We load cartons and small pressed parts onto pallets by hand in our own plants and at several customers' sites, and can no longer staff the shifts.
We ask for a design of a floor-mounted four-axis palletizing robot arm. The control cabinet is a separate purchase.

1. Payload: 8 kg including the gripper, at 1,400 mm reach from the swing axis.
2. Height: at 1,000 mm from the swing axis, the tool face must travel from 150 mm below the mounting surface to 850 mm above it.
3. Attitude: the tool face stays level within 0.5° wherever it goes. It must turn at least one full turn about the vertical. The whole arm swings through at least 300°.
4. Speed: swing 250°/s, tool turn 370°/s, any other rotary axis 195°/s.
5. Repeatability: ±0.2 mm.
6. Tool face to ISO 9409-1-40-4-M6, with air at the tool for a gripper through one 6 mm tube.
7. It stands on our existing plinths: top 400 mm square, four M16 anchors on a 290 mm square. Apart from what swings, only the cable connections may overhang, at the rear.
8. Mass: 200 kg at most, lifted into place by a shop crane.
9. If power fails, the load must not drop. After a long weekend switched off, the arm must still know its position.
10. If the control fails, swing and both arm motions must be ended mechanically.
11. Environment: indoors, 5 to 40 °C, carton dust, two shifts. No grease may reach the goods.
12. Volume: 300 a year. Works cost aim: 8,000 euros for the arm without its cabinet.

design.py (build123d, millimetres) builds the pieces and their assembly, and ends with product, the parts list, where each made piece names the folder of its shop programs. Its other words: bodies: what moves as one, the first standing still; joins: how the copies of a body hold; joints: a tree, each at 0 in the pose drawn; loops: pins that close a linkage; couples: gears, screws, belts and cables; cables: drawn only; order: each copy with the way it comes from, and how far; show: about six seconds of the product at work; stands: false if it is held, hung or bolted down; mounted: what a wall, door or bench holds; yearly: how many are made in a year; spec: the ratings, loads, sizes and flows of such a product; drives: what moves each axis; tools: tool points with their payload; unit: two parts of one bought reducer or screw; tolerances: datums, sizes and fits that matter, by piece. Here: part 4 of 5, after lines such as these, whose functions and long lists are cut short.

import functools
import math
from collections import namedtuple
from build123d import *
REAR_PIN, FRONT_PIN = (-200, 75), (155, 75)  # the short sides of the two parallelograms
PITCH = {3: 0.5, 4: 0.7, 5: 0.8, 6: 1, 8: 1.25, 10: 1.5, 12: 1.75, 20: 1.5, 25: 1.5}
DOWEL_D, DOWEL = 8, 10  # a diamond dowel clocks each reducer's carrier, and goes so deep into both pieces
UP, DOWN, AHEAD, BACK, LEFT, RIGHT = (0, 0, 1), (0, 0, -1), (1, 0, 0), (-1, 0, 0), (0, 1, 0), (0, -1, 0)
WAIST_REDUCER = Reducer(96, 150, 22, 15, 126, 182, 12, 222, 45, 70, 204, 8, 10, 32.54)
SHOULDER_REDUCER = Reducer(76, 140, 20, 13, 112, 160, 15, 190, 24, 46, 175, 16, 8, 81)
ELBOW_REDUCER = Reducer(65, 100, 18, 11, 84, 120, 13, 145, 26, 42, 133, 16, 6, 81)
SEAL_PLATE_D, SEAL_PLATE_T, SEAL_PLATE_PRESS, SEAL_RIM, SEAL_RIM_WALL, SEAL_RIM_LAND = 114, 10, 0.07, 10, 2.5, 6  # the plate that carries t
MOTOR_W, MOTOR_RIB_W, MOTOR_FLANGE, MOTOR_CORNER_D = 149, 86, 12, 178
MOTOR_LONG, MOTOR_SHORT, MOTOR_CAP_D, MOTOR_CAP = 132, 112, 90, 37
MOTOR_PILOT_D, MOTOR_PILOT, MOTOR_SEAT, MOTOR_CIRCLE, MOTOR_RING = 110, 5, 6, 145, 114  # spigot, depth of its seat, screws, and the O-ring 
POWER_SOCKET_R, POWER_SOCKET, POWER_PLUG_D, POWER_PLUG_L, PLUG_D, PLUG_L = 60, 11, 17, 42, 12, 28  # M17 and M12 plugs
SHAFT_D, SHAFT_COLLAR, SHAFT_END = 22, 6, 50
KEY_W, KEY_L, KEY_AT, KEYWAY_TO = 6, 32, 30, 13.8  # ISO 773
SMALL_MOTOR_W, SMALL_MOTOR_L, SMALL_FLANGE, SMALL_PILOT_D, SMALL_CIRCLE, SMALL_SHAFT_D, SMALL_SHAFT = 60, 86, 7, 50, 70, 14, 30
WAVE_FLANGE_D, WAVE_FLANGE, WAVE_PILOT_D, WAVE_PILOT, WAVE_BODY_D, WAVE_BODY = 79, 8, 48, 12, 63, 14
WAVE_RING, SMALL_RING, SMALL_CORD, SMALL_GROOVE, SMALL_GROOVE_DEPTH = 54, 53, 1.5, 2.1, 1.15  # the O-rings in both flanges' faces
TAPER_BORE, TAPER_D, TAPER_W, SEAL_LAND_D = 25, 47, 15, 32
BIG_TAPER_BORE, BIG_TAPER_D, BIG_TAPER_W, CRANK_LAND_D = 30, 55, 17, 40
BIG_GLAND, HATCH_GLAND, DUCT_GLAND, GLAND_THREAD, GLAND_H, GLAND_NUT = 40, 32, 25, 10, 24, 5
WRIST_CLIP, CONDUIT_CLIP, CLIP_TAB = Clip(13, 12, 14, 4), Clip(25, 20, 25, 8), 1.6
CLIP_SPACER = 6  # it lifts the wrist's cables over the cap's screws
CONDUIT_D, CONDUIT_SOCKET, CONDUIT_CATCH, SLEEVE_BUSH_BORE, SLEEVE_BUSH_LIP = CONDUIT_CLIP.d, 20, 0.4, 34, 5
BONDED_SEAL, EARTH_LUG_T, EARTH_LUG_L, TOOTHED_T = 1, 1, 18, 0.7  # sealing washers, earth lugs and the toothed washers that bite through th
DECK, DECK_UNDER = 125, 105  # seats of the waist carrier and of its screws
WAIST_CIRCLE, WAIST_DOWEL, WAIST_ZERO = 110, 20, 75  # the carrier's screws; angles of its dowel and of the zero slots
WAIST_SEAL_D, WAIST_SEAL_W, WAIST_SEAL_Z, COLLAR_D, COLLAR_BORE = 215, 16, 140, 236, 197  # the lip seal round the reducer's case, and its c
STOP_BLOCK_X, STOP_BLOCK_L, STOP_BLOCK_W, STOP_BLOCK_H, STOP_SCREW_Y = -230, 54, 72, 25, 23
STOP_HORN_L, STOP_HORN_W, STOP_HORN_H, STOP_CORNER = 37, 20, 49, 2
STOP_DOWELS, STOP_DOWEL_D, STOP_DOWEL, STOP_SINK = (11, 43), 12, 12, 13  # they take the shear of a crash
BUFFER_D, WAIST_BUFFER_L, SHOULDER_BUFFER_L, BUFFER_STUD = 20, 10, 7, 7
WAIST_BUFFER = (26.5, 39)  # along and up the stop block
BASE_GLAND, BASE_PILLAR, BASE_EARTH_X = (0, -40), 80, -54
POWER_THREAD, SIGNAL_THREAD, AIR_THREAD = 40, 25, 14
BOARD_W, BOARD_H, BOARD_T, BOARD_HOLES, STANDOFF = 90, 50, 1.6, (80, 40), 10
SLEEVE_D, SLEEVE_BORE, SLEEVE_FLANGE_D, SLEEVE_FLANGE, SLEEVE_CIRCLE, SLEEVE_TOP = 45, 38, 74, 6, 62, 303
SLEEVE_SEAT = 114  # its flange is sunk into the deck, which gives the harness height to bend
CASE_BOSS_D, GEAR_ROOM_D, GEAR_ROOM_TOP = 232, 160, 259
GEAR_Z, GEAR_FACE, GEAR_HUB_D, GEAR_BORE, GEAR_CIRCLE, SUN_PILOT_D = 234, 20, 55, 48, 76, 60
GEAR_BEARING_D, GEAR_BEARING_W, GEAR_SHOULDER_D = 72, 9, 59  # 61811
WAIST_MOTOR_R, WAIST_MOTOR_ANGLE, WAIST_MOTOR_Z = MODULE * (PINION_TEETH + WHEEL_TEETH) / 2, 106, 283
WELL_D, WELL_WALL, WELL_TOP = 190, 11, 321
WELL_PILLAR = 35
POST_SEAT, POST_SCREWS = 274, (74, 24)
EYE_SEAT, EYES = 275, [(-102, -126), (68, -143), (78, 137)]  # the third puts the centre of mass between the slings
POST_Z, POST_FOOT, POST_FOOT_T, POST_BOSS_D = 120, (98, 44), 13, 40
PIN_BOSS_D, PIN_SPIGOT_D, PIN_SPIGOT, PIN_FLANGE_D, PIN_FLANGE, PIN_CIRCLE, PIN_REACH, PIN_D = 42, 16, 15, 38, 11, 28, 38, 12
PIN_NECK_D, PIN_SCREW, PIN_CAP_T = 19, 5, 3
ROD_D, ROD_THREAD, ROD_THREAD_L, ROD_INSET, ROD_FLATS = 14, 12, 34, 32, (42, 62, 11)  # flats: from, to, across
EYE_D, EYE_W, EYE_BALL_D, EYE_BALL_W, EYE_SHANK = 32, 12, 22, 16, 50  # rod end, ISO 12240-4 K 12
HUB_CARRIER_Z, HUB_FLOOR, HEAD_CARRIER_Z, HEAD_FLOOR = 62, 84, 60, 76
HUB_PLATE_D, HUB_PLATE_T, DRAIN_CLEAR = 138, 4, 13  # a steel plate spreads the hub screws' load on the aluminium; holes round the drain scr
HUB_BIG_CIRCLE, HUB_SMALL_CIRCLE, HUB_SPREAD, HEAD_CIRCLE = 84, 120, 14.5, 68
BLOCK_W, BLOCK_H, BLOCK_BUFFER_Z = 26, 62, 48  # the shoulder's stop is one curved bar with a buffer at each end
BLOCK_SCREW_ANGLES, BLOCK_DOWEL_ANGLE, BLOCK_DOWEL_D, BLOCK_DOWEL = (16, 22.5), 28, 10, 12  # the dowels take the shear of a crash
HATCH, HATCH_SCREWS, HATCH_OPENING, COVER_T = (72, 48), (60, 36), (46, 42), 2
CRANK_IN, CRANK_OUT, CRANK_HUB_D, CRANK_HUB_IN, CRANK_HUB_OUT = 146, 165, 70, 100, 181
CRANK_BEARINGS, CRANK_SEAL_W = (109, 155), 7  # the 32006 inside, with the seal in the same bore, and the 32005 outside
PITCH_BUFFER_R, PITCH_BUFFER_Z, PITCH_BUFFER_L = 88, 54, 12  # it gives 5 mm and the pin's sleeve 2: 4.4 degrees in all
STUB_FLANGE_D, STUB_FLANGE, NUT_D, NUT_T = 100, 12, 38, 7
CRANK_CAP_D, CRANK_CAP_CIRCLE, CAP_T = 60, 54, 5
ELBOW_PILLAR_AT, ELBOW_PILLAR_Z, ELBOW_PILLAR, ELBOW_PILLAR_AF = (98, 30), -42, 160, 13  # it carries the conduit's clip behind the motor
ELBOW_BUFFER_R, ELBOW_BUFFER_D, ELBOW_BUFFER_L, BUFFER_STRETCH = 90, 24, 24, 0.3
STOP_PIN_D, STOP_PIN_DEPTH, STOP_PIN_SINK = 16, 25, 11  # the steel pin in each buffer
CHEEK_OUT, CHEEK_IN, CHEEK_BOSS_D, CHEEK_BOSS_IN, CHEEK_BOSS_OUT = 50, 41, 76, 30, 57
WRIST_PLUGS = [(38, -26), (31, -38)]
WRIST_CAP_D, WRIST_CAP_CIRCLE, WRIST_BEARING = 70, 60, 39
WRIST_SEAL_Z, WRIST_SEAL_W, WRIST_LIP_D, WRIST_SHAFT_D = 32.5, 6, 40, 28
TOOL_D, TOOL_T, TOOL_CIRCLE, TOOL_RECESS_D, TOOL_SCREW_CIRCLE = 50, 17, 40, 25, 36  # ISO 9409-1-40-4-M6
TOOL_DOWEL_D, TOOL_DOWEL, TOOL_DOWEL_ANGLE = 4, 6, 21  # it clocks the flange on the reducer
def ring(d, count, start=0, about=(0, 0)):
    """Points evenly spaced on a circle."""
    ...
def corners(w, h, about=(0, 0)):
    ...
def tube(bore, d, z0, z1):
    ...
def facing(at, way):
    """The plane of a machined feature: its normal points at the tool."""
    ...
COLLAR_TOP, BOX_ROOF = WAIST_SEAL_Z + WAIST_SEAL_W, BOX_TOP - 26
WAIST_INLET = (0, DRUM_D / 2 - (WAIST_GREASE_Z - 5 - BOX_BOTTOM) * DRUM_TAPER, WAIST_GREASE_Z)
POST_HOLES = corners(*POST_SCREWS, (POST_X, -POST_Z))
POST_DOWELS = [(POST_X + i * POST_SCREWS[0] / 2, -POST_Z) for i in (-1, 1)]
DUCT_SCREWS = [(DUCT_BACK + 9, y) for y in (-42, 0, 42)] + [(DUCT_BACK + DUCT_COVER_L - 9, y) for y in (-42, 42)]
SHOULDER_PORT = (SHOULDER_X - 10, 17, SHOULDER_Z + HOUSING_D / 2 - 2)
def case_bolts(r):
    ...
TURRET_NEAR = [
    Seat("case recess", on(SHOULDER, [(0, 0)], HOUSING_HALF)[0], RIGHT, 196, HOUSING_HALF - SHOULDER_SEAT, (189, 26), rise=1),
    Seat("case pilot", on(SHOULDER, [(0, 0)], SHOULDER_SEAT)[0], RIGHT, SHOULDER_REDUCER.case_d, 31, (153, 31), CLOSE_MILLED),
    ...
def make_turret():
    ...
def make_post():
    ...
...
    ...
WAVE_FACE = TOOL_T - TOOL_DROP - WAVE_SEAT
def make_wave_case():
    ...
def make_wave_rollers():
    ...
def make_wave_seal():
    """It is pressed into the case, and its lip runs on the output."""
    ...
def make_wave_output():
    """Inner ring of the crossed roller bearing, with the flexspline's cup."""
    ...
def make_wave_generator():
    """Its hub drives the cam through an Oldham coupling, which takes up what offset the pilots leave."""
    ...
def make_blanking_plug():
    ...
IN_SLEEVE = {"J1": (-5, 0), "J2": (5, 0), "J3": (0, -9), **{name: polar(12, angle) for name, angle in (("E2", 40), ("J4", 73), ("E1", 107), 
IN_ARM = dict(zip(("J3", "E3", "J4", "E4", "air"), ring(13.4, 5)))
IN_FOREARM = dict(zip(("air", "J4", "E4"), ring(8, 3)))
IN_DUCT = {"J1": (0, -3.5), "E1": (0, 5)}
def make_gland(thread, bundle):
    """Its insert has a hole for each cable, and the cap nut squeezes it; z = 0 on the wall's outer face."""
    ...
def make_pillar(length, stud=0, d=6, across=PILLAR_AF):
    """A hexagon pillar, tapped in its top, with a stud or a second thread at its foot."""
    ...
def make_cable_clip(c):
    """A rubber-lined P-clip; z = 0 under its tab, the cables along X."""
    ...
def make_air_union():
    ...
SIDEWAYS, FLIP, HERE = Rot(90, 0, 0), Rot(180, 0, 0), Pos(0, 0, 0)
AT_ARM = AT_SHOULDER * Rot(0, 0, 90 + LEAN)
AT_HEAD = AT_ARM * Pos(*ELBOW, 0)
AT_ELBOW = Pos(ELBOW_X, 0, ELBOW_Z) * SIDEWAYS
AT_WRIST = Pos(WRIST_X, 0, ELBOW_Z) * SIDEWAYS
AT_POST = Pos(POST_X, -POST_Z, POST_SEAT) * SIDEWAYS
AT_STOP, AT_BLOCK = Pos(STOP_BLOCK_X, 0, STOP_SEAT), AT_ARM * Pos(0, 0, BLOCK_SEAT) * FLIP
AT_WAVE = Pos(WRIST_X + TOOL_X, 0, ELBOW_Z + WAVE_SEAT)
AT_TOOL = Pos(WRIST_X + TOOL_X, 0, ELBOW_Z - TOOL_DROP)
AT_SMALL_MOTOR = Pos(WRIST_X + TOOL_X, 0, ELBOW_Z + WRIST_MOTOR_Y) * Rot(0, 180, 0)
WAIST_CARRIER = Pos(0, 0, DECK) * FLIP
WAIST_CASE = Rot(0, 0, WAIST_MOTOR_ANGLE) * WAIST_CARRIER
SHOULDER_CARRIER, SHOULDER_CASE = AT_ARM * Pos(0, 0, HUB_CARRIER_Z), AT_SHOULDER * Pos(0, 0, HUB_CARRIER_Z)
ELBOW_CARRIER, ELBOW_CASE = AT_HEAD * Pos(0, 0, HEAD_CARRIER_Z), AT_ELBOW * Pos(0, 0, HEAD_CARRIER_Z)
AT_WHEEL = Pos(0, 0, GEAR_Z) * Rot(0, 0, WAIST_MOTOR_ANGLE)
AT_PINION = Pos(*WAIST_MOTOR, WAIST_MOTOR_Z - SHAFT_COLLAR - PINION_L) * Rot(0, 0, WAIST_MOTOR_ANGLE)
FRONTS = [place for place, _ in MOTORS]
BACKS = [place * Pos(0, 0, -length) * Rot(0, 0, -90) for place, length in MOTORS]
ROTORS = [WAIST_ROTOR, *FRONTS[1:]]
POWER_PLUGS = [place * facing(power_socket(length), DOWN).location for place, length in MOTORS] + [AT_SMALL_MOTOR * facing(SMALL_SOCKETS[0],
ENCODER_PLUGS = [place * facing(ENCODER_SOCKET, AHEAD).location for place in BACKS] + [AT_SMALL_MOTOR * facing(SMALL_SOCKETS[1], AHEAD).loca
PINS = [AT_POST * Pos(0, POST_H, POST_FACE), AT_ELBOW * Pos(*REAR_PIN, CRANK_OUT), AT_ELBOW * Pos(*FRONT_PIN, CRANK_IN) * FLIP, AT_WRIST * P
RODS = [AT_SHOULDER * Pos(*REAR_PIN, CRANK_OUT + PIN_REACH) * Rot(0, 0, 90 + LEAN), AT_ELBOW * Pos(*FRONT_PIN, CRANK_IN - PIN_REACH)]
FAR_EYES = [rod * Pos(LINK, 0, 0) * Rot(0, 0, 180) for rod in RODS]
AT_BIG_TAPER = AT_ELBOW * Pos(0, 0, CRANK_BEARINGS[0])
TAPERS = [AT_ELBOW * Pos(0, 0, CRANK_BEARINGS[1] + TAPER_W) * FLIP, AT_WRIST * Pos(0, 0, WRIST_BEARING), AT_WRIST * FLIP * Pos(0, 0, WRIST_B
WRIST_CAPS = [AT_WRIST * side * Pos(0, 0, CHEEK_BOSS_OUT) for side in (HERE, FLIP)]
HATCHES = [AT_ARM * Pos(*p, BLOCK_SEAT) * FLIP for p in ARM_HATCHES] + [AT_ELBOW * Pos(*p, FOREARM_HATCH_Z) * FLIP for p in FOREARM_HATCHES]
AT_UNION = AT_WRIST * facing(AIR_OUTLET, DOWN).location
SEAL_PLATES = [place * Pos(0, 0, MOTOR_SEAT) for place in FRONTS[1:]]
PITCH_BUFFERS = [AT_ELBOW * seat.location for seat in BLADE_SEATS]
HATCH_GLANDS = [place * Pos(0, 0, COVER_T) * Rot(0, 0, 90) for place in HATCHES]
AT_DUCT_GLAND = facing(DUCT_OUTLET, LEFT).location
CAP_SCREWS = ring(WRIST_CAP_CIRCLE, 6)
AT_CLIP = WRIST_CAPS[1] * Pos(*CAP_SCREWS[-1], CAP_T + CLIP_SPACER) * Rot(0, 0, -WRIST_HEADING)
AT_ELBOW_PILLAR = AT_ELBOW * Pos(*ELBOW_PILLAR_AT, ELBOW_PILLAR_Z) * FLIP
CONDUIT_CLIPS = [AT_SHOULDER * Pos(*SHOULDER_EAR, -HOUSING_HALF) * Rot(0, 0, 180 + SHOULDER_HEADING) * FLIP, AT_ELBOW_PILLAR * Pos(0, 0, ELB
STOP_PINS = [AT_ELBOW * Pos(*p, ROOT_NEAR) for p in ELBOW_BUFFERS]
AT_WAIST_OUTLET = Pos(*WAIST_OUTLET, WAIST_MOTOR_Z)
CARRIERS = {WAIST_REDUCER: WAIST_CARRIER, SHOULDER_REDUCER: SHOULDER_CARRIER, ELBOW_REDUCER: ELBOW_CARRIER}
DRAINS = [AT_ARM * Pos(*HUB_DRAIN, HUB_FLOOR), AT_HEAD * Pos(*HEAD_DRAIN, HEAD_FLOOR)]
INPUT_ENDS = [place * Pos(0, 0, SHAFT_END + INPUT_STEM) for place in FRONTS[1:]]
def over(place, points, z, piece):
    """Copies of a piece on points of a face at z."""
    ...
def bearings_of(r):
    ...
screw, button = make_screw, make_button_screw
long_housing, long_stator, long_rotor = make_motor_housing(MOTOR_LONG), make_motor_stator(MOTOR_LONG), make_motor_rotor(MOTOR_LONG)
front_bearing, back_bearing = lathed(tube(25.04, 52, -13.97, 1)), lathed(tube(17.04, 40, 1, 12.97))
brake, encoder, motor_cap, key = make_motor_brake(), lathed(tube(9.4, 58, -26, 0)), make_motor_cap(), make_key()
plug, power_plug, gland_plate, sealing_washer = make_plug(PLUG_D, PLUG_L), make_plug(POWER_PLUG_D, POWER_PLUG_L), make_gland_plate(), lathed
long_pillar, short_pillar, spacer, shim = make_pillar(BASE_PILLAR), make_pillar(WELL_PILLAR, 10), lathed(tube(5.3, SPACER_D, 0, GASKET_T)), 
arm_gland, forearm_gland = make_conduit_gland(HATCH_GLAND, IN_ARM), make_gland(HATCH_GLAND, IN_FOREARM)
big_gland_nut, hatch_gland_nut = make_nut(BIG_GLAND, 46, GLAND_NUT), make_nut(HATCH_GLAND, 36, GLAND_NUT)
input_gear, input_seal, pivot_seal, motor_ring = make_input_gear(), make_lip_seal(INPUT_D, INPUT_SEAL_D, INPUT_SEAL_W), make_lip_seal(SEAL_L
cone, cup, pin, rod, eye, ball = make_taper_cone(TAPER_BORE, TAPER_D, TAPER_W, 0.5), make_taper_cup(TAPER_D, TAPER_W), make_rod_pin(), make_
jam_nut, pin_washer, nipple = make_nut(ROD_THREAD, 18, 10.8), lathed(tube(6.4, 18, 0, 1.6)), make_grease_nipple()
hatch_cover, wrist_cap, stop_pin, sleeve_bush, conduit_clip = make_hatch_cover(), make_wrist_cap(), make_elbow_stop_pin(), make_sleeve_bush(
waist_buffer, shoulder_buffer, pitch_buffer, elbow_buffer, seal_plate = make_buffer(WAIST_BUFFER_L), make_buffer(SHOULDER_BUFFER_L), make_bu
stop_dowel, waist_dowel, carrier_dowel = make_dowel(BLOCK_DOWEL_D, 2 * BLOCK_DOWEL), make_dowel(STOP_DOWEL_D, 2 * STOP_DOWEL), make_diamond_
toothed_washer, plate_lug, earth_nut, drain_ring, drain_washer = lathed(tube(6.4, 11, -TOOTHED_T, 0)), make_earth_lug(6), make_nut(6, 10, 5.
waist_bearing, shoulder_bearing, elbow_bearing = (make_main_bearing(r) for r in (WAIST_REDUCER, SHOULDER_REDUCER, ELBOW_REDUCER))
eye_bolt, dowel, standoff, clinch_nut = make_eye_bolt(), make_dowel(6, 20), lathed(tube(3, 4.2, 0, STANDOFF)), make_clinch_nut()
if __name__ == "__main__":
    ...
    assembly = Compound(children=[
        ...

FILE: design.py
        *over(AT_STOP, [p[:2] for p in STOP_HOLES[0].at], STOP_BLOCK_H - STOP_SINK, screw(12, 35)),  # Waist stop screw
        *over(AT_STOP, [(x, 0) for x in STOP_DOWELS], -STOP_DOWEL, waist_dowel),  # Waist stop dowel
        *[AT_STOP * facing((WAIST_BUFFER[0], way[1] * STOP_HORN_W / 2, WAIST_BUFFER[1]), way).location * waist_buffer for way in (RIGHT, LEFT)],  # Waist buffer
        Pos(0, 0, SLEEVE_SEAT) * make_cable_sleeve(),  # Cable sleeve-1
        *over(FLIP, ring(SLEEVE_CIRCLE, 4, 45), SLEEVE_FLANGE - SLEEVE_SEAT, screw(5, 16)),  # Sleeve screw
        *[place * sleeve_bush for place in (Pos(0, 0, SLEEVE_SEAT - SLEEVE_FLANGE) * FLIP, Pos(0, 0, SLEEVE_TOP))],  # Sleeve bush
        WAIST_CARRIER * Pos(0, 0, -10 - O_GROOVE / 2) * make_o_ring(44.5),  # Sleeve O-ring-1
        # J1
        *[place * Pos(*CARRIER_DOWEL[r], -DOWEL) * Rot(Z=math.degrees(math.atan2(*CARRIER_DOWEL[r][::-1]))) * carrier_dowel for r, place in CARRIERS.items()],  # Carrier dowel
        Pos(0, 0, COLLAR_TOP) * FLIP * make_lip_seal(WAIST_REDUCER.case_d, WAIST_SEAL_D, WAIST_SEAL_W),  # Waist seal-1
        WAIST_CARRIER * make_reducer_carrier(WAIST_REDUCER),  # Waist reducer carrier-1
        WAIST_CASE * make_reducer_case(WAIST_REDUCER),  # Waist reducer case-1
        *[WAIST_CASE * place * waist_bearing for place in bearings_of(WAIST_REDUCER)],  # Waist main bearing
        AT_WHEEL * make_waist_input(),  # Waist reducer input-1
        Pos(0, 0, DECK + WAIST_REDUCER.length - 10) * lathed(tube(SUN_PILOT_D + 0.02, 78, 0, 9.97)),  # Waist input bearing-1
        WAIST_CARRIER * Pos(0, 0, -O_DEPTH / 2) * make_o_ring(FACE_RING[WAIST_REDUCER]),  # Waist face O-ring-1
        WAIST_CASE * Pos(0, 0, -WAIST_REDUCER.seat - 8) * make_o_ring(WAIST_REDUCER.case_d - 3.5),  # Waist case O-ring-1
        *over(WAIST_CARRIER, ring(WAIST_CIRCLE, 9), DECK - DECK_UNDER, screw(10, 35)),  # Waist carrier screw
        *over(WAIST_CASE, case_bolts(WAIST_REDUCER), -WAIST_REDUCER.flange_from, screw(10, 40)),  # Waist case screw
        AT_WHEEL * make_centre_gear(),  # Centre gear-1
        *over(AT_WHEEL, ring(GEAR_CIRCLE, 6), GEAR_FACE - 5.5, screw(5, 20)),  # Thread-locked gear screw
        Pos(0, 0, GEAR_ROOM_TOP) * make_ball_ring(GEAR_HUB_D, GEAR_BEARING_D, GEAR_BEARING_W, False),  # Gear bearing inner ring-1
        Pos(0, 0, GEAR_ROOM_TOP) * make_ball_ring(GEAR_HUB_D, GEAR_BEARING_D, GEAR_BEARING_W, True),  # Gear bearing outer ring-1
        Pos(0, 0, GEAR_ROOM_TOP + GEAR_BEARING_W) * make_wave_spring(),  # Gear bearing spring-1
        HERE * make_turret(),  # Turret-1
        Pos(0, 0, WAIST_MOTOR_Z) * FLIP * make_lip_seal(SLEEVE_D, 62, 7),  # Sleeve seal-1
        AT_PINION * make_pinion(),  # Pinion-1
        AT_PINION * FLIP * lathed(tube(9, 28, 0, 3)),  # Pinion washer-1
        AT_PINION * FLIP * Pos(0, 0, 3) * button(8, 20),  # Thread-locked pinion screw-1
        Pos(DUCT_COVER_X, 0, WELL_TOP) * make_duct_cover(),  # Duct cover-1
        *over(HERE, DUCT_SCREWS, WELL_TOP + COVER_T, screw(5, 10)),  # Duct screw
        facing(TURRET_NEAR[-1].at[0], RIGHT).location * make_blanking_plug(),  # Blanking plug-1
        AT_DUCT_GLAND * make_gland(DUCT_GLAND, IN_DUCT),  # Duct gland-1
        *over(HERE, EYES, EYE_SEAT, eye_bolt),  # Eye bolt
        facing(WAIST_INLET, LEFT).location * nipple,  # Grease nipple-1
        Pos(*SHOULDER_PORT) * nipple,  # Grease nipple-2
        AT_ELBOW * facing(ELBOW_PORT, LEFT).location * nipple,  # Grease nipple-3
        *[place * sealing_washer for place in [AT_WAIST_OUTLET, *INPUT_ENDS]],  # Sealing washer
        AT_WAIST_OUTLET * Pos(0, 0, BONDED_SEAL) * screw(8, 10),  # Grease outlet screw-1
        AT_POST * make_post(),  # Post-1
        *over(HERE, POST_DOWELS, POST_SEAT - 11, dowel),  # Post dowel
        *over(HERE, POST_HOLES, POST_SEAT + POST_FOOT_T, screw(8, 30)),  # Post screw
        # motors of J1 and J2
        *[place * long_housing for place in FRONTS[:2]],  # Motor housing
        *[place * long_stator for place in FRONTS[:2]],  # Motor stator
        *[place * long_rotor for place in ROTORS[:2]],  # Motor rotor
        *[place * front_bearing for place in FRONTS[:2]],  # Motor front bearing
        *[place * back_bearing for place in BACKS[:2]],  # Motor back bearing
        *[place * Pos(0, 0, 14) * brake for place in BACKS[:2]],  # Motor brake
        *[place * encoder for place in BACKS[:2]],  # Motor encoder
        *[place * motor_cap for place in BACKS[:2]],  # Motor cap
        # motor of J3
        FRONTS[2] * make_motor_housing(MOTOR_SHORT),  # Elbow motor housing-1
        FRONTS[2] * make_motor_stator(MOTOR_SHORT),  # Elbow motor stator-1
        FRONTS[2] * make_motor_rotor(MOTOR_SHORT),  # Elbow motor rotor-1
        FRONTS[2] * front_bearing,  # Elbow motor front bearing-1
        BACKS[2] * back_bearing,  # Elbow motor back bearing-1
        BACKS[2] * Pos(0, 0, 14) * brake,  # Elbow motor brake-1
        BACKS[2] * encoder,  # Elbow motor encoder-1
        BACKS[2] * motor_cap,  # Elbow motor cap-1
        *[place * facing((SHAFT_D / 2 - 3.5, 0, KEY_AT), AHEAD).location * key for place in ROTORS],  # Key
        *[place * Pos(0, 0, -O_DEPTH / 2) * motor_ring for place in FRONTS],  # Motor O-ring
        *[copy for place in FRONTS for copy in over(place * FLIP, ring(MOTOR_CIRCLE, 4, 45), MOTOR_FLANGE, screw(8, 25))],  # Motor screw
        *[place * seal_plate for place in SEAL_PLATES],  # Seal plate
        *[place * Pos(0, 0, SEAL_RIM) * input_seal for place in SEAL_PLATES],  # Input seal
        *[place * Pos(0, 0, BONDED_SEAL) * screw(8, 50) for place in INPUT_ENDS],  # Thread-locked input screw
        *[place * power_plug for place in POWER_PLUGS[:3]],  # Power plug
        POWER_PLUGS[3] * plug,  # Wrist power plug-1
        *[place * plug for place in ENCODER_PLUGS],  # Encoder plug
        # J2
        SHOULDER_CARRIER * make_reducer_carrier(SHOULDER_REDUCER),  # Shoulder reducer carrier-1
        SHOULDER_CASE * make_reducer_case(SHOULDER_REDUCER),  # Shoulder reducer case-1
        *[SHOULDER_CASE * place * shoulder_bearing for place in bearings_of(SHOULDER_REDUCER)],  # Shoulder main bearing
        FRONTS[1] * input_gear,  # Shoulder reducer input-1
        SHOULDER_CARRIER * Pos(0, 0, -O_DEPTH / 2) * make_o_ring(FACE_RING[SHOULDER_REDUCER]),  # Shoulder face O-ring-1
        SHOULDER_CASE * Pos(0, 0, -SHOULDER_REDUCER.seat - 8) * make_o_ring(SHOULDER_REDUCER.case_d - 3.5),  # Shoulder case O-ring-1
        *over(SHOULDER_CASE, case_bolts(SHOULDER_REDUCER), -SHOULDER_REDUCER.flange_from, screw(8, 35)),  # Shoulder case screw
        AT_ARM * make_lower_arm(),  # Lower arm-1
        AT_ARM * Pos(0, 0, HUB_FLOOR) * make_hub_plate(),  # Hub plate-1
        *over(AT_ARM, HUB_BIG, HUB_FLOOR + HUB_PLATE_T, screw(12, 45)),  # Large hub screw
        *over(AT_ARM, HUB_SMALL, HUB_FLOOR + HUB_PLATE_T, screw(8, 40)),  # Small hub screw
        *[CARRIERS[r] * Pos(*p, -O_DEPTH / 2) * drain_ring for r, p in CARRIER_DRAIN.items()],  # Drain O-ring
        *[place * drain_washer for place in DRAINS],  # Drain washer
        *[place * Pos(0, 0, BONDED_SEAL) * screw(6, 12) for place in DRAINS],  # Drain screw
        *over(AT_BLOCK, BLOCK_DOWELS, -BLOCK_DOWEL, stop_dowel),  # Stop dowel
        AT_BLOCK * make_shoulder_stop(),  # Shoulder stop-1
        *over(AT_BLOCK, BLOCK_SCREWS, BLOCK_H, screw(8, 80)),  # Shoulder stop screw
        *[AT_BLOCK * facing(f.at[0], f.way).location * shoulder_buffer for f in BLOCK_STUDS],  # Shoulder buffer
        *[place * hatch_cover for place in HATCHES],  # Hatch cover
        *[place * arm_gland for place in HATCH_GLANDS[:2]],  # Arm gland
        *[place * forearm_gland for place in HATCH_GLANDS[2:]],  # Forearm gland
        *[place * Pos(0, 0, -GLAND_NUT) * hatch_gland_nut for place in HATCHES],  # Hatch gland nut
        *[copy for place in HATCHES for copy in over(place, corners(*HATCH_SCREWS), COVER_T, button(4, 10))],  # Hatch screw
        # J3
        ELBOW_CARRIER * make_reducer_carrier(ELBOW_REDUCER),  # Elbow reducer carrier-1
        ELBOW_CASE * make_reducer_case(ELBOW_REDUCER),  # Elbow reducer case-1
        *[ELBOW_CASE * place * elbow_bearing for place in bearings_of(ELBOW_REDUCER)],  # Elbow main bearing
        FRONTS[2] * input_gear,  # Elbow reducer input-1
        ELBOW_CARRIER * Pos(0, 0, -O_DEPTH / 2) * make_o_ring(FACE_RING[ELBOW_REDUCER]),  # Elbow face O-ring-1
        ELBOW_CASE * Pos(0, 0, -ELBOW_REDUCER.seat - 8) * make_o_ring(ELBOW_REDUCER.case_d - 3.5),  # Elbow case O-ring-1
        *over(ELBOW_CASE, case_bolts(ELBOW_REDUCER), -ELBOW_REDUCER.flange_from, screw(6, 30)),  # Elbow case screw
        AT_ELBOW * make_forearm(),  # Forearm-1
        *[place * stop_pin for place in STOP_PINS],  # Elbow stop pin
        *[place * elbow_buffer for place in STOP_PINS],  # Elbow buffer
        *[place * Pos(0, 0, STOP_PIN_SEAT) * screw(6, 50) for place in STOP_PINS],  # Stop pin screw
        AT_ELBOW_PILLAR * make_pillar(ELBOW_PILLAR, 14, CONDUIT_CLIP.screw, ELBOW_PILLAR_AF),  # Elbow pillar-1
        *[place * conduit_clip for place in CONDUIT_CLIPS],  # Conduit clip
        *[place * Pos(0, 0, CLIP_TAB) * screw(8, 14) for place in CONDUIT_CLIPS],  # Conduit clip screw
        # bell crank and rods
        AT_HEAD * Pos(0, 0, HEAD_FLOOR) * make_crank_shaft(),  # Crank shaft-1
        *over(AT_HEAD, ring(HEAD_CIRCLE, 6), HEAD_FLOOR + STUB_FLANGE, screw(10, 45)),  # Elbow carrier screw
        AT_ELBOW * make_bell_crank(),  # Bell crank-1
        *[place * pitch_buffer for place in PITCH_BUFFERS],  # Pitch buffer
        AT_BIG_TAPER * make_taper_cone(BIG_TAPER_BORE, BIG_TAPER_D, BIG_TAPER_W, 1),  # Crank bearing cone-1
        AT_BIG_TAPER * make_taper_cup(BIG_TAPER_D, BIG_TAPER_W),  # Crank bearing cup-1
        *[place * cone for place in TAPERS],  # Taper bearing cone
        *[place * cup for place in TAPERS],  # Taper bearing cup
        AT_ELBOW * Pos(0, 0, CRANK_SEAL_Z - CRANK_SEAL_W) * make_lip_seal(CRANK_LAND_D, BIG_TAPER_D, CRANK_SEAL_W),  # Crank seal-1
        *[AT_WRIST * side * Pos(0, 0, WRIST_SEAL_Z) * pivot_seal for side in (HERE, FLIP)],  # Pivot seal
        AT_ELBOW * Pos(0, 0, CRANK_BEARINGS[1] + TAPER_W) * make_lock_nut(),  # Lock nut-1
        AT_ELBOW * Pos(0, 0, CRANK_HUB_OUT) * make_crank_cap(),  # Crank cap-1

        *over(AT_ELBOW, ring(CRANK_CAP_CIRCLE, 6), CRANK_HUB_OUT + CAP_T, button(3, 12)),  # Crank cap screw
        AT_ELBOW * Pos(0, 0, CRANK_HUB_OUT + CAP_T) * button(5, 6),  # Grease screw-1
        *[place * pin for place in PINS],  # Rod pin
        *[copy for place in PINS for copy in over(place, ring(PIN_CIRCLE, 4, 45), PIN_FLANGE, screw(PIN_SCREW, 20))],  # Pin screw
        AT_ELBOW * Pos(*FRONT_PIN, CRANK_OUT) * make_pin_cap(),  # Pin cap-1
        *over(AT_ELBOW, ring(PIN_CIRCLE, 4, 45, FRONT_PIN), CRANK_OUT + PIN_CAP_T, button(PIN_SCREW, 10)),  # Pin cap screw
        *[place * Pos(ROD_INSET, 0, 0) * Rot(0, 90, 0) * rod for place in RODS],  # Tie rod
        *[place * eye for place in RODS],  # Right rod end
        *[place * ball for place in RODS],  # Right rod end ball
        *[place * eye for place in FAR_EYES],  # Left rod end
        *[place * ball for place in FAR_EYES],  # Left rod end ball
        *[place * Pos(EYE_SHANK, 0, 0) * Rot(0, 90, 0) * jam_nut for place in RODS],  # Right jam nut
        *[place * Pos(EYE_SHANK, 0, 0) * Rot(0, 90, 0) * jam_nut for place in FAR_EYES],  # Left jam nut
        *[place * Pos(0, 0, PIN_REACH + EYE_BALL_W / 2) * pin_washer for place in PINS],  # Pin washer
        *[place * Pos(0, 0, PIN_REACH + EYE_BALL_W / 2 + 1.6) * button(6, 12) for place in PINS],  # Thread-locked pin end screw
        # wrist and J4
        AT_WRIST * make_wrist_body(),  # Wrist body-1
        AT_WRIST * make_wrist_shaft(),  # Wrist shaft-1
        AT_WRIST * Pos(0, 0, -WRIST_BEARING) * make_wrist_spacer(),  # Wrist spacer-1
        *[AT_WRIST * side * Pos(0, 0, WRIST_BEARING + TAPER_W) * shim for side in (HERE, FLIP)],  # Bearing shim
        *[place * wrist_cap for place in WRIST_CAPS],  # Wrist cap
        *[copy for place, points in zip(WRIST_CAPS, (CAP_SCREWS, CAP_SCREWS[:-1])) for copy in over(place, points, CAP_T, screw(4, 12))],  # Wrist cap screw
        AT_CLIP * make_cable_clip(WRIST_CLIP),  # Cable clip-1
        AT_CLIP * lathed(tube(4.3, 8, -CLIP_SPACER, 0)),  # Clip spacer-1
        AT_CLIP * Pos(0, 0, CLIP_TAB) * screw(4, 20),  # Clip screw-1
        *over(AT_WRIST, WRIST_PLUGS, CHEEK_OUT - 0.5, screw(5, 8)),  # Zero hole screw
        AT_UNION * make_air_union(),  # Air union-1
        AT_WAVE * make_wave_case(),  # Wrist reducer case-1
        AT_WAVE * Pos(0, 0, -O_DEPTH / 2) * make_o_ring(WAVE_RING),  # Wrist reducer O-ring-1
        AT_WAVE * make_wave_rollers(),  # Wrist output bearing-1
        AT_WAVE * make_wave_seal(),  # Wrist output seal-1
        AT_WAVE * make_wave_output(),  # Flexspline-1
        AT_WAVE * Rot(0, 0, 180) * make_wave_generator(),  # Wave generator-1
        *[AT_WAVE * Pos(*p, -WAVE_FLANGE) * FLIP * screw(4, 16) for p in WAVE_BOLTS],  # Wrist reducer screw
        AT_SMALL_MOTOR * make_small_motor_housing(),  # Wrist motor housing-1
        AT_SMALL_MOTOR * Pos(0, 0, -SMALL_GROOVE_DEPTH / 2) * make_o_ring(SMALL_RING, SMALL_CORD),  # Wrist motor O-ring-1
        AT_SMALL_MOTOR * lathed(tube(31, 54, -54, -13)),  # Wrist motor stator-1
        AT_SMALL_MOTOR * make_small_motor_rotor(),  # Wrist motor rotor-1
        AT_SMALL_MOTOR * lathed(tube(17, 52, 8 - SMALL_MOTOR_L, 28 - SMALL_MOTOR_L)),  # Wrist motor brake-1
        AT_SMALL_MOTOR * lathed(tube(10.4, 40, -SMALL_MOTOR_L - 18, -SMALL_MOTOR_L)),  # Wrist motor encoder-1
        AT_SMALL_MOTOR * facing((4, 0, 20), AHEAD).location * make_key(5, 16),  # Wrist key-1
        AT_SMALL_MOTOR * Pos(0, 0, SMALL_SHAFT + 0.5) * pin_washer,  # Generator washer-1
        AT_SMALL_MOTOR * Pos(0, 0, SMALL_SHAFT + 2.1) * button(6, 12),  # Thread-locked generator screw-1
        *over(AT_SMALL_MOTOR * FLIP, ring(SMALL_CIRCLE, 4, 45), SMALL_FLANGE, screw(4, 16)),  # Wrist motor screw
        AT_TOOL * make_tool_flange(),  # Tool flange-1
        AT_TOOL * Pos(*TOOL_DOWEL_AT, TOOL_T + TOOL_DOWEL) * Rot(Z=TOOL_DOWEL_ANGLE) * Rot(X=180) * make_diamond_dowel(TOOL_DOWEL_D, 2 * TOOL_DOWEL),  # Flange dowel-1
        *[AT_TOOL * Pos(*p, 5) * FLIP * screw(4, 20) for p in TOOL_SCREWS],  # Tool flange screw
    ])


# ================================================================ the product
def copies(name, first, last=None):
    """Name-1 to Name-first, or Name-first to Name-last."""
    return [f"{name}-{k}" for k in (range(first, last + 1) if last else range(1, first + 1))]


def one(*names, k=1):
    return [f"{name}-{k}" for name in names]


def spot(place, x=0, y=0, z=0):
    return [round(v, 3) for v in (place * Pos(x, y, z)).position]


def way_of(place, x=0, y=0, z=1):
    return [round(a - b, 3) for a, b in zip(spot(place, x, y, z), spot(place))]


def thread(male, d, start, end, pitch=None):
    return {"male": male, "d": d, "pitch": pitch or PITCH[d], "from": list(start), "to": list(end)}


def tapped(d, points, z0, z1):
    return [thread(False, d, (*p, z0), (*p, z1)) for p in points]


def socket(at, way, d=PLUG_D):
    return thread(False, d, at, [a - 10 * w for a, w in zip(at, way)], 1)


ORANGE, BLACK, STEEL, BLACKENED = "#e8862a paint", "#1f1f21 paint", "steel", "blackened steel"


def made(material, finish, **more):
    return {"material": material, "finish": finish, **more}


def bought(name, grams, finish=STEEL, material="steel", **more):
    return {"bought": name, "grams": grams, "finish": finish, "material": material, **more}


def rubber(name, grams):
    return bought(name, grams, "black rubber", "rubber NBR")


def cycloidal(joint, name, r, case, carrier, bearing, gear, **gear_words):
    holes = [t for d, depth, points in CARRIER_HOLES[r] for t in tapped(d, points, 0, -depth)]
    return {f"{joint} reducer case": bought(name, case, BLACKENED), f"{joint} reducer carrier": bought(name, carrier, threads=holes),
            f"{joint} main bearing": bought(name, bearing), f"{joint} reducer input": bought(name, gear, **gear_words),
            f"{joint} face O-ring": {"bought": f"ORING {FACE_RING[r]}x2"}, f"{joint} case O-ring": {"bought": f"ORING {r.case_d - 3.5}x2"}}


def servo(piece, name, length, housing, stator, rotor):
    return {f"{piece} housing": bought(name, housing, BLACK, "aluminium", threads=[socket(power_socket(length), DOWN, POWER_PLUG_D)]), f"{piece} stator": bought(name, stator, "copper"),
            f"{piece} rotor": bought(name, rotor, threads=tapped(8, [(0, 0)], SHAFT_END, SHAFT_END - 19)), f"{piece} front bearing": bought(name, 130), f"{piece} back bearing": bought(name, 65),
            f"{piece} brake": bought(name, 1100, BLACKENED), f"{piece} encoder": bought(name, 100, "green plastic", "PBT-GF30"),
            f"{piece} cap": bought(name, 180, BLACK, "aluminium", threads=[socket(ENCODER_SOCKET, AHEAD)])}


# The reducers are named by their trade sizes
WAIST_UNIT = "hollow cycloidal reducer, size 50C, 32.54:1, 490 N m, with main bearings"
SMALL_SERVO = "AC servo motor 60 mm, 200 W, 0.64 N m, 3000 rpm, at most 5000, with shaft seal, PTC thermal protector, 24 V brake 1.3 N m and 17-bit multi-turn absolute encoder"
WAVE_UNIT = "strain wave reducer unit, size 17, 50:1, with Oldham coupling, crossed roller output bearing and output lip seal"
TAPER, BIG_TAPER, GEAR_BEARING = "taper roller bearing 32005, 25 x 47 x 15", "taper roller bearing 32006, 30 x 55 x 17", "ball bearing 61811, 55 x 72 x 9"
EYE_THREAD = [thread(False, ROD_THREAD, (EYE_SHANK, 0, 0), (EYE_SHANK - 24, 0, 0))]
BUFFER_THREAD = [thread(True, 6, (0, 0, 0), (0, 0, -BUFFER_STUD))]
PLUG_THREAD, POWER_PLUG_THREAD = ([thread(True, d, (0, 0, 0), (0, 0, -8), 1)] for d in (PLUG_D, POWER_PLUG_D))
MADE = {
    "Base": made("cast iron", BLACK), "Turret": made("ductile iron", ORANGE), "Post": made("ductile iron", ORANGE), "Bell crank": made("ductile iron", ORANGE),
    # The foundry brings the A356 castings to T6 before they are machined
    "Lower arm": made("aluminium A356", ORANGE), "Forearm": made("aluminium A356", ORANGE), "Wrist body": made("aluminium A356", ORANGE),
    "Centre gear": made("alloy steel 42CrMo4", STEEL), "Pinion": made("alloy steel 42CrMo4", STEEL), "Cable sleeve": made("steel C45", BLACKENED),
    "Crank shaft": made("alloy steel 42CrMo4", BLACKENED, threads=[thread(True, TAPER_BORE, (0, 0, STUB_THREAD), (0, 0, STUB_END), 1.5)]), "Wrist shaft": made("alloy steel 42CrMo4", BLACKENED),
    "Crank cap": made("steel C45", BLACKENED), "Wrist cap": made("steel C45", BLACKENED), "Rod pin": made("alloy steel 42CrMo4", BLACKENED), "Pin cap": made("steel C45", BLACKENED),
    "Tie rod": made("steel C45", BLACKENED), "Tool flange": made("steel C45", BLACKENED), "Waist stop": made("steel C45", BLACKENED), "Shoulder stop": made("steel C45", BLACKENED),
    "Connector plate": made("mild steel S235", BLACK), "Floor cover": made("mild steel S235", BLACK), "Gasket": made("foam", "black rubber"), "Duct cover": made("mild steel S235", ORANGE), "Hatch cover": made("mild steel S235", ORANGE),
    "Gland plate": made("mild steel S235", BLACK), "Elbow stop pin": made("alloy steel 42CrMo4", ORANGE), "Battery board": made("FR4", "green plastic"),
    "Battery door": made("mild steel S235", BLACK), "Door gasket": made("foam", "black rubber"), "Hub plate": made("structural steel S355", ORANGE), "Wrist spacer": made("steel C45", BLACKENED),
    "Seal plate": made("aluminium 6061-T6", "aluminium"),
}
SCREWS = {
    "ISO4762 M3x8": ["Board screw"], "ISO4762 M4x12": ["Wrist cap screw"], "ISO4762 M4x16": ["Wrist reducer screw", "Wrist motor screw"], "ISO4762 M4x20": ["Tool flange screw", "Clip screw"],
    "ISO4762 M5x8": ["Zero hole screw"], "ISO4762 M5x10": ["Duct screw", "Base earth screw"], "ISO4762 M5x12": ["Plate screw", "Door screw"], "ISO4762 M5x16": ["Sleeve screw"], "ISO4762 M5x20": ["Thread-locked gear screw", "Pin screw"],
    "ISO4762 M6x12": ["Drain screw", "Pillar screw", "Gland plate screw"], "ISO4762 M6x16": ["Earth screw"], "ISO4762 M6x30": ["Elbow case screw"], "ISO4762 M6x50": ["Stop pin screw"],
    "ISO4762 M8x10": ["Grease outlet screw"], "ISO4762 M8x14": ["Conduit clip screw"], "ISO4762 M8x25": ["Motor screw"], "ISO4762 M8x30": ["Post screw"],
    "ISO4762 M8x35": ["Shoulder case screw"], "ISO4762 M8x40": ["Small hub screw"], "ISO4762 M8x50": ["Thread-locked input screw"], "ISO4762 M8x80": ["Shoulder stop screw"],
    "ISO4762 M10x35": ["Waist carrier screw"], "ISO4762 M10x40": ["Waist case screw"], "ISO4762 M10x45": ["Elbow carrier screw"], "ISO4762 M12x35": ["Waist stop screw"], "ISO4762 M12x45": ["Large hub screw"],
    "ISO7380 M3x12": ["Crank cap screw"], "ISO7380 M4x10": ["Hatch screw"], "ISO7380 M5x6": ["Grease screw"], "ISO7380 M5x8": ["Floor cover screw"], "ISO7380 M5x10": ["Pin cap screw"],
    "ISO7380 M6x12": ["Thread-locked pin end screw", "Thread-locked generator screw"], "ISO7380 M8x20": ["Thread-locked pinion screw"],
    "ISO4032 M12": ["Right jam nut"],
}
PIECES = {
    **{name: {"folder": name.lower().replace(" ", "_"), **words} for name, words in MADE.items()},
    **{name: {"bought": size, "finish": BLACKENED} for size, names in SCREWS.items() for name in names},
    **cycloidal("Waist", WAIST_UNIT, WAIST_REDUCER, 6200, 6400, 500, 750, threads=tapped(5, ring(GEAR_CIRCLE, 6), 0, -8)),
    "Waist input bearing": bought(WAIST_UNIT, 110),
    **cycloidal("Shoulder", "cycloidal reducer, size 40E, 81:1, 412 N m, with main bearings and output seal", SHOULDER_REDUCER, 3700, 4800, 400, 300),
    **cycloidal("Elbow", "cycloidal reducer, size 20E, 81:1, 167 N m, with main bearings and output seal", ELBOW_REDUCER, 2000, 2300, 180, 300),
    **servo("Motor", "AC servo motor 1.9 kW, 7.5 N m, 3000 rpm at most, with shaft seal, PTC thermal protector, 24 V brake 9 N m and 17-bit multi-turn absolute encoder", MOTOR_LONG, 2600, 2700, 1800),
    **servo("Elbow motor", "AC servo motor 1 kW, 4 N m, 3000 rpm at most, with shaft seal, PTC thermal protector, 24 V brake 9 N m and 17-bit multi-turn absolute encoder", MOTOR_SHORT, 2200, 1800, 1300),
    "Wrist motor housing": bought(SMALL_SERVO, 380, BLACK, "aluminium", threads=[socket(p, AHEAD) for p in SMALL_SOCKETS]), "Wrist motor stator": bought(SMALL_SERVO, 420, "copper"),
    "Wrist motor rotor": bought(SMALL_SERVO, 300, threads=tapped(6, [(0, 0)], SMALL_SHAFT, SMALL_SHAFT - 13)), "Wrist motor brake": bought(SMALL_SERVO, 260, BLACKENED), "Wrist motor encoder": bought(SMALL_SERVO, 40, "green plastic", "PBT-GF30"),
    "Wrist reducer case": bought(WAVE_UNIT, 440, BLACKENED), "Wrist output bearing": bought(WAVE_UNIT, 30), "Wrist output seal": rubber(WAVE_UNIT, 1), "Wave generator": bought(WAVE_UNIT, 90),
    "Flexspline": bought(WAVE_UNIT, 200, BLACKENED, threads=tapped(4, TOOL_SCREWS, WAVE_FACE, WAVE_FACE + 10)),
    "Taper bearing cone": bought(TAPER, 75), "Taper bearing cup": bought(TAPER, 40), "Crank bearing cone": bought(BIG_TAPER, 112), "Crank bearing cup": bought(BIG_TAPER, 58),
    "Gear bearing inner ring": bought(GEAR_BEARING, 45), "Gear bearing outer ring": bought(GEAR_BEARING, 40),
    "Right rod end": bought("rod end SI 12 T/K, M12 right hand", 100, BLACKENED, threads=EYE_THREAD), "Right rod end ball": bought("rod end SI 12 T/K, M12 right hand", 22),
    "Left rod end": bought("rod end SIL 12 T/K, M12 left hand", 100, BLACKENED, threads=EYE_THREAD), "Left rod end ball": bought("rod end SIL 12 T/K, M12 left hand", 22),
    "Left jam nut": bought("hexagon nut M12 left hand, ISO 4032", 15, BLACKENED, threads=tapped(ROD_THREAD, [(0, 0)], 0, 10.8)),
    "Lock nut": bought("self-locking shaft nut KM5, M25 x 1.5", 30, threads=[thread(False, TAPER_BORE, (0, 0, 0), (0, 0, NUT_T), 1.5)]),
    "Key": bought("parallel key 6 x 6 x 32, ISO 773", 9), "Wrist key": bought("parallel key 5 x 5 x 16, ISO 773", 3),
    "Pin washer": bought("large washer M6, ISO 7093", 3), "Generator washer": bought("large washer M6, ISO 7093", 3), "Pinion washer": bought("extra large washer M8, ISO 7094", 13),
    "Bearing shim": bought("pack of shim rings 37 x 47, DIN 988", 5), "Gasket spacer": {"bought": "ISO7089 M5"}, "Door spacer": {"bought": "ISO7089 M5"}, "Door nut": {"bought": "CLINCH M5"},
    "Gear bearing spring": bought("wave spring washer 65 x 71.5 x 0.6, 4 waves, free height 4.5", 3, BLACKENED, "spring steel", flexible=True),
    "Sealing washer": bought("bonded seal washer for M8", 0.6, "zinc steel"), "Drain washer": bought("bonded seal washer for M6", 0.4, "zinc steel"),
    "Plate toothed washer": bought("toothed lock washer M6, DIN 6798 A", 0.35, "zinc steel"), "Base toothed washer": bought("toothed lock washer M5, DIN 6798 A", 0.3, "zinc steel"),
    "Plate earth lug": bought("crimp ring terminal M6, 4 mm2", 2, "nickel", "copper"), "Base earth lug": bought("crimp ring terminal M5, 4 mm2", 2, "nickel", "copper"),
    "Long pillar": bought(f"hexagon pillar M6 x {BASE_PILLAR}, female ends", 49, "zinc steel", threads=tapped(6, [(0, 0)], 0, 12) + tapped(6, [(0, 0)], BASE_PILLAR, BASE_PILLAR - 12)),
    "Short pillar": bought(f"hexagon pillar M6 x {WELL_PILLAR}, male and female", 23, "zinc steel", threads=[thread(True, 6, (0, 0, 0), (0, 0, -10)), *tapped(6, [(0, 0)], WELL_PILLAR, WELL_PILLAR - 12)]),
    "Elbow pillar": bought(f"hexagon pillar M8 x {ELBOW_PILLAR}, male and female", 183, "zinc steel", threads=[thread(True, 8, (0, 0, 0), (0, 0, -14)), *tapped(8, [(0, 0)], ELBOW_PILLAR, ELBOW_PILLAR - 16)]),
    "Waist stop dowel": {"bought": f"ISO2338 {STOP_DOWEL_D}x{2 * STOP_DOWEL}"},
    **{piece: bought(f"hardened diamond locating pin {d} x {2 * half}, press-in shank", grams) for piece, d, half, grams in (("Carrier dowel", DOWEL_D, DOWEL, 6), ("Flange dowel", TOOL_DOWEL_D, TOOL_DOWEL, 1))},
    "Wrist reducer O-ring": {"bought": f"ORING {WAVE_RING}x2"}, "Wrist motor O-ring": {"bought": f"ORING {SMALL_RING}x{SMALL_CORD}"},
    "Stop dowel": {"bought": f"ISO2338 {BLOCK_DOWEL_D}x{2 * BLOCK_DOWEL}"}, "Post dowel": {"bought": "ISO2338 6x20"}, "Earth nut": {"bought": "ISO4032 M6"}, "Standoff": {"bought": f"STANDOFF M3x{STANDOFF}"},
    "Sleeve O-ring": {"bought": "ORING 44.5x2"}, "Motor O-ring": {"bought": f"ORING {MOTOR_RING}x2"}, "Drain O-ring": {"bought": f"ORING {DRAIN_RING}x2"},
    "Sleeve seal": rubber("shaft lip seal 45 x 62 x 7", 14), "Input seal": rubber("shaft lip seal 35 x 55 x 8", 14), "Pivot seal": rubber("shaft lip seal 32 x 47 x 6", 8),
    "Crank seal": rubber("shaft lip seal 40 x 55 x 7", 12), "Waist seal": rubber("shaft lip seal 182 x 215 x 16", 150),
    "Sleeve bush": bought(f"push-in cable bush for a {SLEEVE_BORE} mm bore, rounded mouth", 7, "black plastic", "PA6"),
    **{piece: bought(f"split cable gland M{d} x 1.5 with strain relief, insert for {len(bundle)} cables", grams, "black plastic", "PA6", threads=[thread(True, d, (0, 0, 0), (0, 0, -GLAND_THREAD), 1.5)])
       for piece, d, bundle, grams in (("Base gland", BIG_GLAND, IN_SLEEVE, 36), ("Waist gland", BIG_GLAND, IN_SLEEVE, 36), ("Forearm gland", HATCH_GLAND, IN_FOREARM, 24), ("Duct gland", DUCT_GLAND, IN_DUCT, 15))},
    "Arm gland": bought(f"split conduit fitting M{HATCH_GLAND} x 1.5 for {CONDUIT_D} mm corrugated conduit, with locking catch and strain relief insert for {len(IN_ARM)} cables", 20, "black plastic", "PA6",
                        threads=[thread(True, HATCH_GLAND, (0, 0, 0), (0, 0, -GLAND_THREAD), 1.5)]),
    **{piece: bought(f"gland lock nut M{d} x 1.5", grams, "nickel", "brass", threads=[thread(False, d, (0, 0, 0), (0, 0, GLAND_NUT), 1.5)]) for piece, d, grams in (
        ("Large gland nut", BIG_GLAND, 24), ("Hatch gland nut", HATCH_GLAND, 13))},
    "Cable clip": bought("rubber-lined cable clamp 13 x 12, DIN 3016-1", 6, "zinc steel"), "Conduit clip": bought("rubber-lined cable clamp 25 x 20, DIN 3016-1", 26, "zinc steel"),
    "Clip spacer": bought(f"spacer sleeve for M4, 8 x {CLIP_SPACER}", 1.7, "zinc steel"),
    "Waist buffer": bought(f"polyurethane buffer {BUFFER_D} x {WAIST_BUFFER_L} on an M6 stud, hard", 9, "light grey plastic", "TPU", threads=BUFFER_THREAD),
    "Shoulder buffer": bought(f"polyurethane buffer {BUFFER_D} x {SHOULDER_BUFFER_L} on an M6 stud, hard", 8, "#e8c84a plastic", "TPU", threads=BUFFER_THREAD),
    "Pitch buffer": bought(f"polyurethane buffer {BUFFER_D} x {PITCH_BUFFER_L} on an M6 stud, hard", 10, "#e8862a plastic", "TPU", threads=BUFFER_THREAD),
    "Elbow buffer": bought(f"polyurethane tube {STOP_PIN_D} x {ELBOW_BUFFER_D}, hard, cut {ELBOW_BUFFER_L} long", 7, "#e8862a plastic", "TPU"),
    "Eye bolt": bought("lifting eye bolt M10", 75, "zinc steel", threads=[thread(True, 10, (0, 0, 0), (0, 0, -17))]),
    "Grease nipple": bought("grease nipple M8", 4, "zinc steel", threads=[thread(True, 8, (0, 0, 0), (0, 0, -6))]),
    "Blanking plug": bought("blanking plug M20 x 1.5", 5, "black plastic", "PA6", threads=[thread(True, 20, (0, 0, 0), (0, 0, -9))]),
    "Air union": bought("push-in union for 6 mm tube on an M5 stud", 9, "nickel", "brass", threads=[thread(True, 5, (0, 0, 0), (0, 0, -6))]),
    "Power plug": bought("keyed circular motor plug M17 with cord grip, 6 poles, 630 V 20 A", 55, "black plastic", "PA6", threads=POWER_PLUG_THREAD),
    "Wrist power plug": bought("keyed circular motor plug M12 with cord grip, 6 poles, 630 V 8 A", 25, "black plastic", "PA6", threads=PLUG_THREAD),
    "Encoder plug": bought("keyed circular encoder plug M12 with cord grip, 8 poles, shielded", 25, "black plastic", "PA6", threads=PLUG_THREAD),
    **{piece: bought(name, grams, "nickel", "brass", threads=[thread(True, d, (0, 0, 0), (0, 0, -20), 1.5)]) for piece, name, grams, d in (
        ("Power connector", "keyed panel connector, 26 poles, 500 V 23 A", 190, POWER_THREAD), ("Signal connector", "keyed panel connector, 32 poles, shielded", 80, SIGNAL_THREAD),
        ("Air inlet", "bulkhead union for 6 mm air tube", 30, AIR_THREAD))},
    **{piece: bought(f"panel nut M{d} x 1.5", grams, "nickel", "brass", threads=[thread(False, d, (0, 0, 0), (0, 0, 6), 1.5)]) for piece, grams, d in (
        ("Power connector nut", 30, POWER_THREAD), ("Signal connector nut", 19, SIGNAL_THREAD), ("Air inlet nut", 7, AIR_THREAD))},
}


def motor_case(piece, k):
    return one(*(f"{piece} {part}" for part in ("housing", "stator", "front bearing", "back bearing", "brake", "encoder", "cap")), k=k)


def reducer(joint):
    return one(f"{joint} reducer case", f"{joint} reducer carrier") + copies(f"{joint} main bearing", 2)


def motor_fittings(k):
    return one("Motor O-ring", "Power plug", "Encoder plug", k=k) + copies("Motor screw", 4 * k - 3, 4 * k)


def pin_set(k):
    return one("Rod pin", "Pin washer", "Thread-locked pin end screw", k=k) + copies("Pin screw", 4 * k - 3, 4 * k)


def hatch_gland(k):
    return f"Arm gland-{k}" if k < 3 else f"Forearm gland-{k - 2}"


def hatch(k):
    return one("Hatch cover", "Hatch gland nut", k=k) + [hatch_gland(k)] + copies("Hatch screw", 4 * k - 3, 4 * k)


def rod_set(k):
    return one("Tie rod", "Right rod end", "Left rod end", "Right jam nut", "Left jam nut", k=k)


SMALL_CASE = one("Wrist motor housing", "Wrist motor stator", "Wrist motor brake", "Wrist motor encoder")
BODIES = {
    "base": ["Base-1"],
    "turret": [*one("Turret", "Waist reducer case", "Waist case O-ring", "Gear bearing outer ring", "Gear bearing spring", "Sleeve seal", "Duct cover", "Blanking plug", "Duct gland", "Post", "Seal plate", "Input seal",
                    "Waist gland", "Sealing washer", "Grease outlet screw", "Conduit clip", "Conduit clip screw",
                    "Shoulder reducer case", "Shoulder case O-ring", "Right rod end ball"), *copies("Waist main bearing", 2), *copies("Waist case screw", 8), *copies("Duct screw", 5), *copies("Eye bolt", 3),
               *one("Gland plate", "Large gland nut", k=2), *copies("Short pillar", 2), *copies("Gland plate screw", 3, 4),
               "Grease nipple-2", *copies("Post dowel", 2), *copies("Post screw", 4), *motor_case("Motor", 1), *motor_case("Motor", 2), *motor_fittings(1), *motor_fittings(2),
               *copies("Shoulder main bearing", 2), *copies("Shoulder case screw", 16), *pin_set(1)],
    "centre gear": [*one("Centre gear", "Waist reducer input", "Gear bearing inner ring"), *copies("Thread-locked gear screw", 6)],
    "waist rotor": one("Motor rotor", "Key", "Pinion", "Pinion washer", "Thread-locked pinion screw"),
    "shoulder rotor": ["Motor rotor-2", "Key-2", "Shoulder reducer input-1", "Sealing washer-2", "Thread-locked input screw-1"],
    "lower arm": [*one("Lower arm", "Shoulder reducer carrier", "Shoulder face O-ring", "Hub plate", "Shoulder stop", "Elbow reducer carrier", "Elbow face O-ring", "Crank shaft", "Lock nut"), *copies("Large hub screw", 3),
                  *copies("Small hub screw", 12), *copies("Shoulder stop screw", 4), *copies("Shoulder buffer", 2), *hatch(1), *hatch(2),
                  *copies("Drain O-ring", 2), *copies("Drain washer", 2), *copies("Drain screw", 2), *copies("Carrier dowel", 2, 3),
                  *copies("Stop dowel", 2), *copies("Elbow carrier screw", 6), *one("Crank bearing cone", "Taper bearing cone")],
    "elbow rotor": ["Elbow motor rotor-1", "Key-3", "Elbow reducer input-1", "Sealing washer-3", "Thread-locked input screw-2"],
    "forearm": [*one("Forearm", "Elbow reducer case", "Elbow case O-ring", "Elbow pillar", "Wrist shaft", "Wrist spacer"), "Grease nipple-3",
                *one("Seal plate", "Input seal", "Conduit clip", "Conduit clip screw", k=2), *copies("Elbow stop pin", 2), *copies("Elbow buffer", 2), *copies("Stop pin screw", 2), *copies("Elbow main bearing", 2),
                *copies("Elbow case screw", 16), *motor_case("Elbow motor", 1), *motor_fittings(3), *hatch(3), *hatch(4), *copies("Taper bearing cone", 2, 3)],
    "bell crank": [*one("Bell crank", "Crank seal", "Crank cap", "Grease screw", "Pin cap", "Left rod end ball", "Crank bearing cup", "Taper bearing cup"), "Right rod end ball-2", *copies("Pitch buffer", 2), *copies("Crank cap screw", 6),
                   *copies("Pin cap screw", 4), *pin_set(2), *pin_set(3)],
    "rear rod": rod_set(1),
    "upper rod": rod_set(2),
    "wrist": [*one("Wrist body", "Air union", "Wrist reducer case", "Wrist output bearing", "Wrist output seal", "Wrist reducer O-ring", "Wrist motor O-ring", "Wrist power plug", "Cable clip", "Clip spacer", "Clip screw"), *SMALL_CASE, "Left rod end ball-2", "Encoder plug-4", *copies("Taper bearing cup", 2, 3),
              *copies("Pivot seal", 2), *copies("Bearing shim", 2), *copies("Wrist cap", 2), *copies("Wrist cap screw", 11), *copies("Zero hole screw", 2), *copies("Wrist reducer screw", 8), *copies("Wrist motor screw", 4), *pin_set(4)],
    "wrist rotor": one("Wrist motor rotor", "Wrist key", "Wave generator", "Generator washer", "Thread-locked generator screw"),
    "flange": ["Flexspline-1", "Tool flange-1", "Flange dowel-1", *copies("Tool flange screw", 6)],
}


def hinge(name, on_body, moves, at, axis, **more):
    return {"name": name, "type": "hinge", "on": on_body, "moves": moves, "at": at, "axis": axis, **more}


def put(names, way=None, travel=80):
    names = [names] if isinstance(names, str) else names
    return {"put": names, "from": list(way), "travel": travel} if way else {"put": names}


def group(name, steps, way, travel):
    """What is built aside, and the step that brings it in."""
    return [{"group": name, "steps": steps}, put("@" + name, way, travel)]


def motor_steps(piece, k, axis, shaft):
    """A motor on the bench, with its key and O-ring."""
    return [put(motor_case(piece, k) + [f"{piece} rotor-{k}"]), put(f"Key-{axis}", way_of(ROTORS[axis - 1], 1, 0, 0), 20), put(f"Motor O-ring-{axis}", shaft)]


def input_steps(joint, k):
    """The reducer's input gear goes on the motor, and comes out with it."""
    return [put(f"{joint} reducer input-1", RIGHT), put(f"Sealing washer-{k + 1}", RIGHT, 15), put(f"Thread-locked input screw-{k}", RIGHT, 60)]


def reducer_steps(joint, output):
    return [put(reducer(joint) + (["Waist input bearing-1"] if joint == "Waist" else [])), put(f"{joint} face O-ring-1", output, 20), put(f"{joint} case O-ring-1", [-v for v in output])]


def seal_steps(k):
    """The seal plate goes in from the reducer's side, before the reducer."""
    return group(f"seal plate {k}", [put(f"Seal plate-{k}"), put(f"Input seal-{k}", LEFT, 30)], RIGHT, 110)


def pin_steps(k, way):
    return [put(f"Rod pin-{k}", way, 30), put(copies("Pin screw", 4 * k - 3, 4 * k), way, 40)]


def rod_steps(k):
    along, back = way_of(RODS[k - 1], 1, 0, 0), way_of(RODS[k - 1], -1, 0, 0)
    return [put(f"Tie rod-{k}"), put(f"Right jam nut-{k}", back, 40), put(f"Left jam nut-{k}", along, 40),
            put(one("Right rod end", "Right rod end ball", k=k), back, 30), put(one("Left rod end", "Left rod end ball", k=k), along, 30)]


def hatch_steps(k):
    return [*group(f"hatch {k}", [put(f"Hatch cover-{k}"), put(hatch_gland(k), LEFT, 15), put(f"Hatch gland nut-{k}", RIGHT, 15)], LEFT, 15), put(copies("Hatch screw", 4 * k - 3, 4 * k), LEFT, 15)]


def taper(k):
    return one("Taper bearing cone", "Taper bearing cup", k=k)


ORDER = [
    put("Base-1"), put(["Waist seal-1", "Carrier dowel-1", *copies("Waist stop dowel", 2)], UP, 110), put("Grease nipple-1", LEFT, 20),
    *group("waist stop", [put("Waist stop-1"), put("Waist buffer-1", RIGHT, 40), put("Waist buffer-2", LEFT, 40)], UP, 30),
    put(copies("Waist stop screw", 2), UP, 30),
    *group("turret", [
        put("Turret-1"),
        *group("waist reducer", [*reducer_steps("Waist", DOWN), put("Sleeve O-ring-1", DOWN, 30),
                                 # The bearing overhangs the gear's screws, so it follows them. It is pressed on the bench, by its inner ring, with the sun shaft standing on the anvil
                                 *group("centre gear", [put("Waist reducer input-1"), put("Centre gear-1", UP), put(copies("Thread-locked gear screw", 6), UP, 40),
                                                        put(one("Gear bearing inner ring", "Gear bearing outer ring"), UP, 20)], UP, 80),
                                 put("Gear bearing spring-1", UP, 20)], DOWN, 120),
        put(copies("Waist case screw", 8), DOWN), put("Sleeve seal-1", UP)], UP, 150),
    put(copies("Waist carrier screw", 9), DOWN, 150), put("Cable sleeve-1", DOWN, 320), put(copies("Sleeve screw", 4) + ["Sleeve bush-1"], DOWN, 130), put("Sleeve bush-2", UP, 40),
    put("Base toothed washer-1", DOWN, 130), put("Base earth lug-1", DOWN, 130), put("Base earth screw-1", DOWN, 130),
    put(["Grease nipple-2", *copies("Short pillar", 2), "Sealing washer-1"], UP), put("Grease outlet screw-1", UP),
    *group("waist motor", [*motor_steps("Motor", 1, 1, DOWN), put("Pinion-1", DOWN), put("Pinion washer-1", DOWN, 20), put("Thread-locked pinion screw-1", DOWN, 30)], UP, 120),
    put(copies("Motor screw", 4), UP, 160),
    put(copies("Post dowel", 2), UP, 30), put("Post-1", UP, 30), put(copies("Post screw", 4), UP, 40), put(copies("Eye bolt", 3), UP, 30), *pin_steps(1, RIGHT),
    *seal_steps(1), *group("shoulder reducer", [*reducer_steps("Shoulder", RIGHT), put("Drain O-ring-1", RIGHT, 20)], RIGHT, 100), put(copies("Shoulder case screw", 16), RIGHT, 60),
    *group("shoulder motor", motor_steps("Motor", 2, 2, RIGHT) + input_steps("Shoulder", 1), LEFT, 110), put(copies("Motor screw", 5, 8), LEFT, 160),
    *group("lower arm", [put("Lower arm-1"), put(copies("Stop dowel", 2) + copies("Carrier dowel", 2, 3), LEFT), put("Shoulder stop-1", LEFT), put(copies("Shoulder stop screw", 4), LEFT, 90),
                         *(put(f"Shoulder buffer-{k + 1}", way_of(AT_BLOCK, *f.way), 15) for k, f in enumerate(BLOCK_STUDS)), put("Hub plate-1", RIGHT)], RIGHT, 40),
    put(copies("Large hub screw", 3) + copies("Small hub screw", 12) + ["Drain washer-1"], RIGHT, 110), put("Drain screw-1", RIGHT, 110),
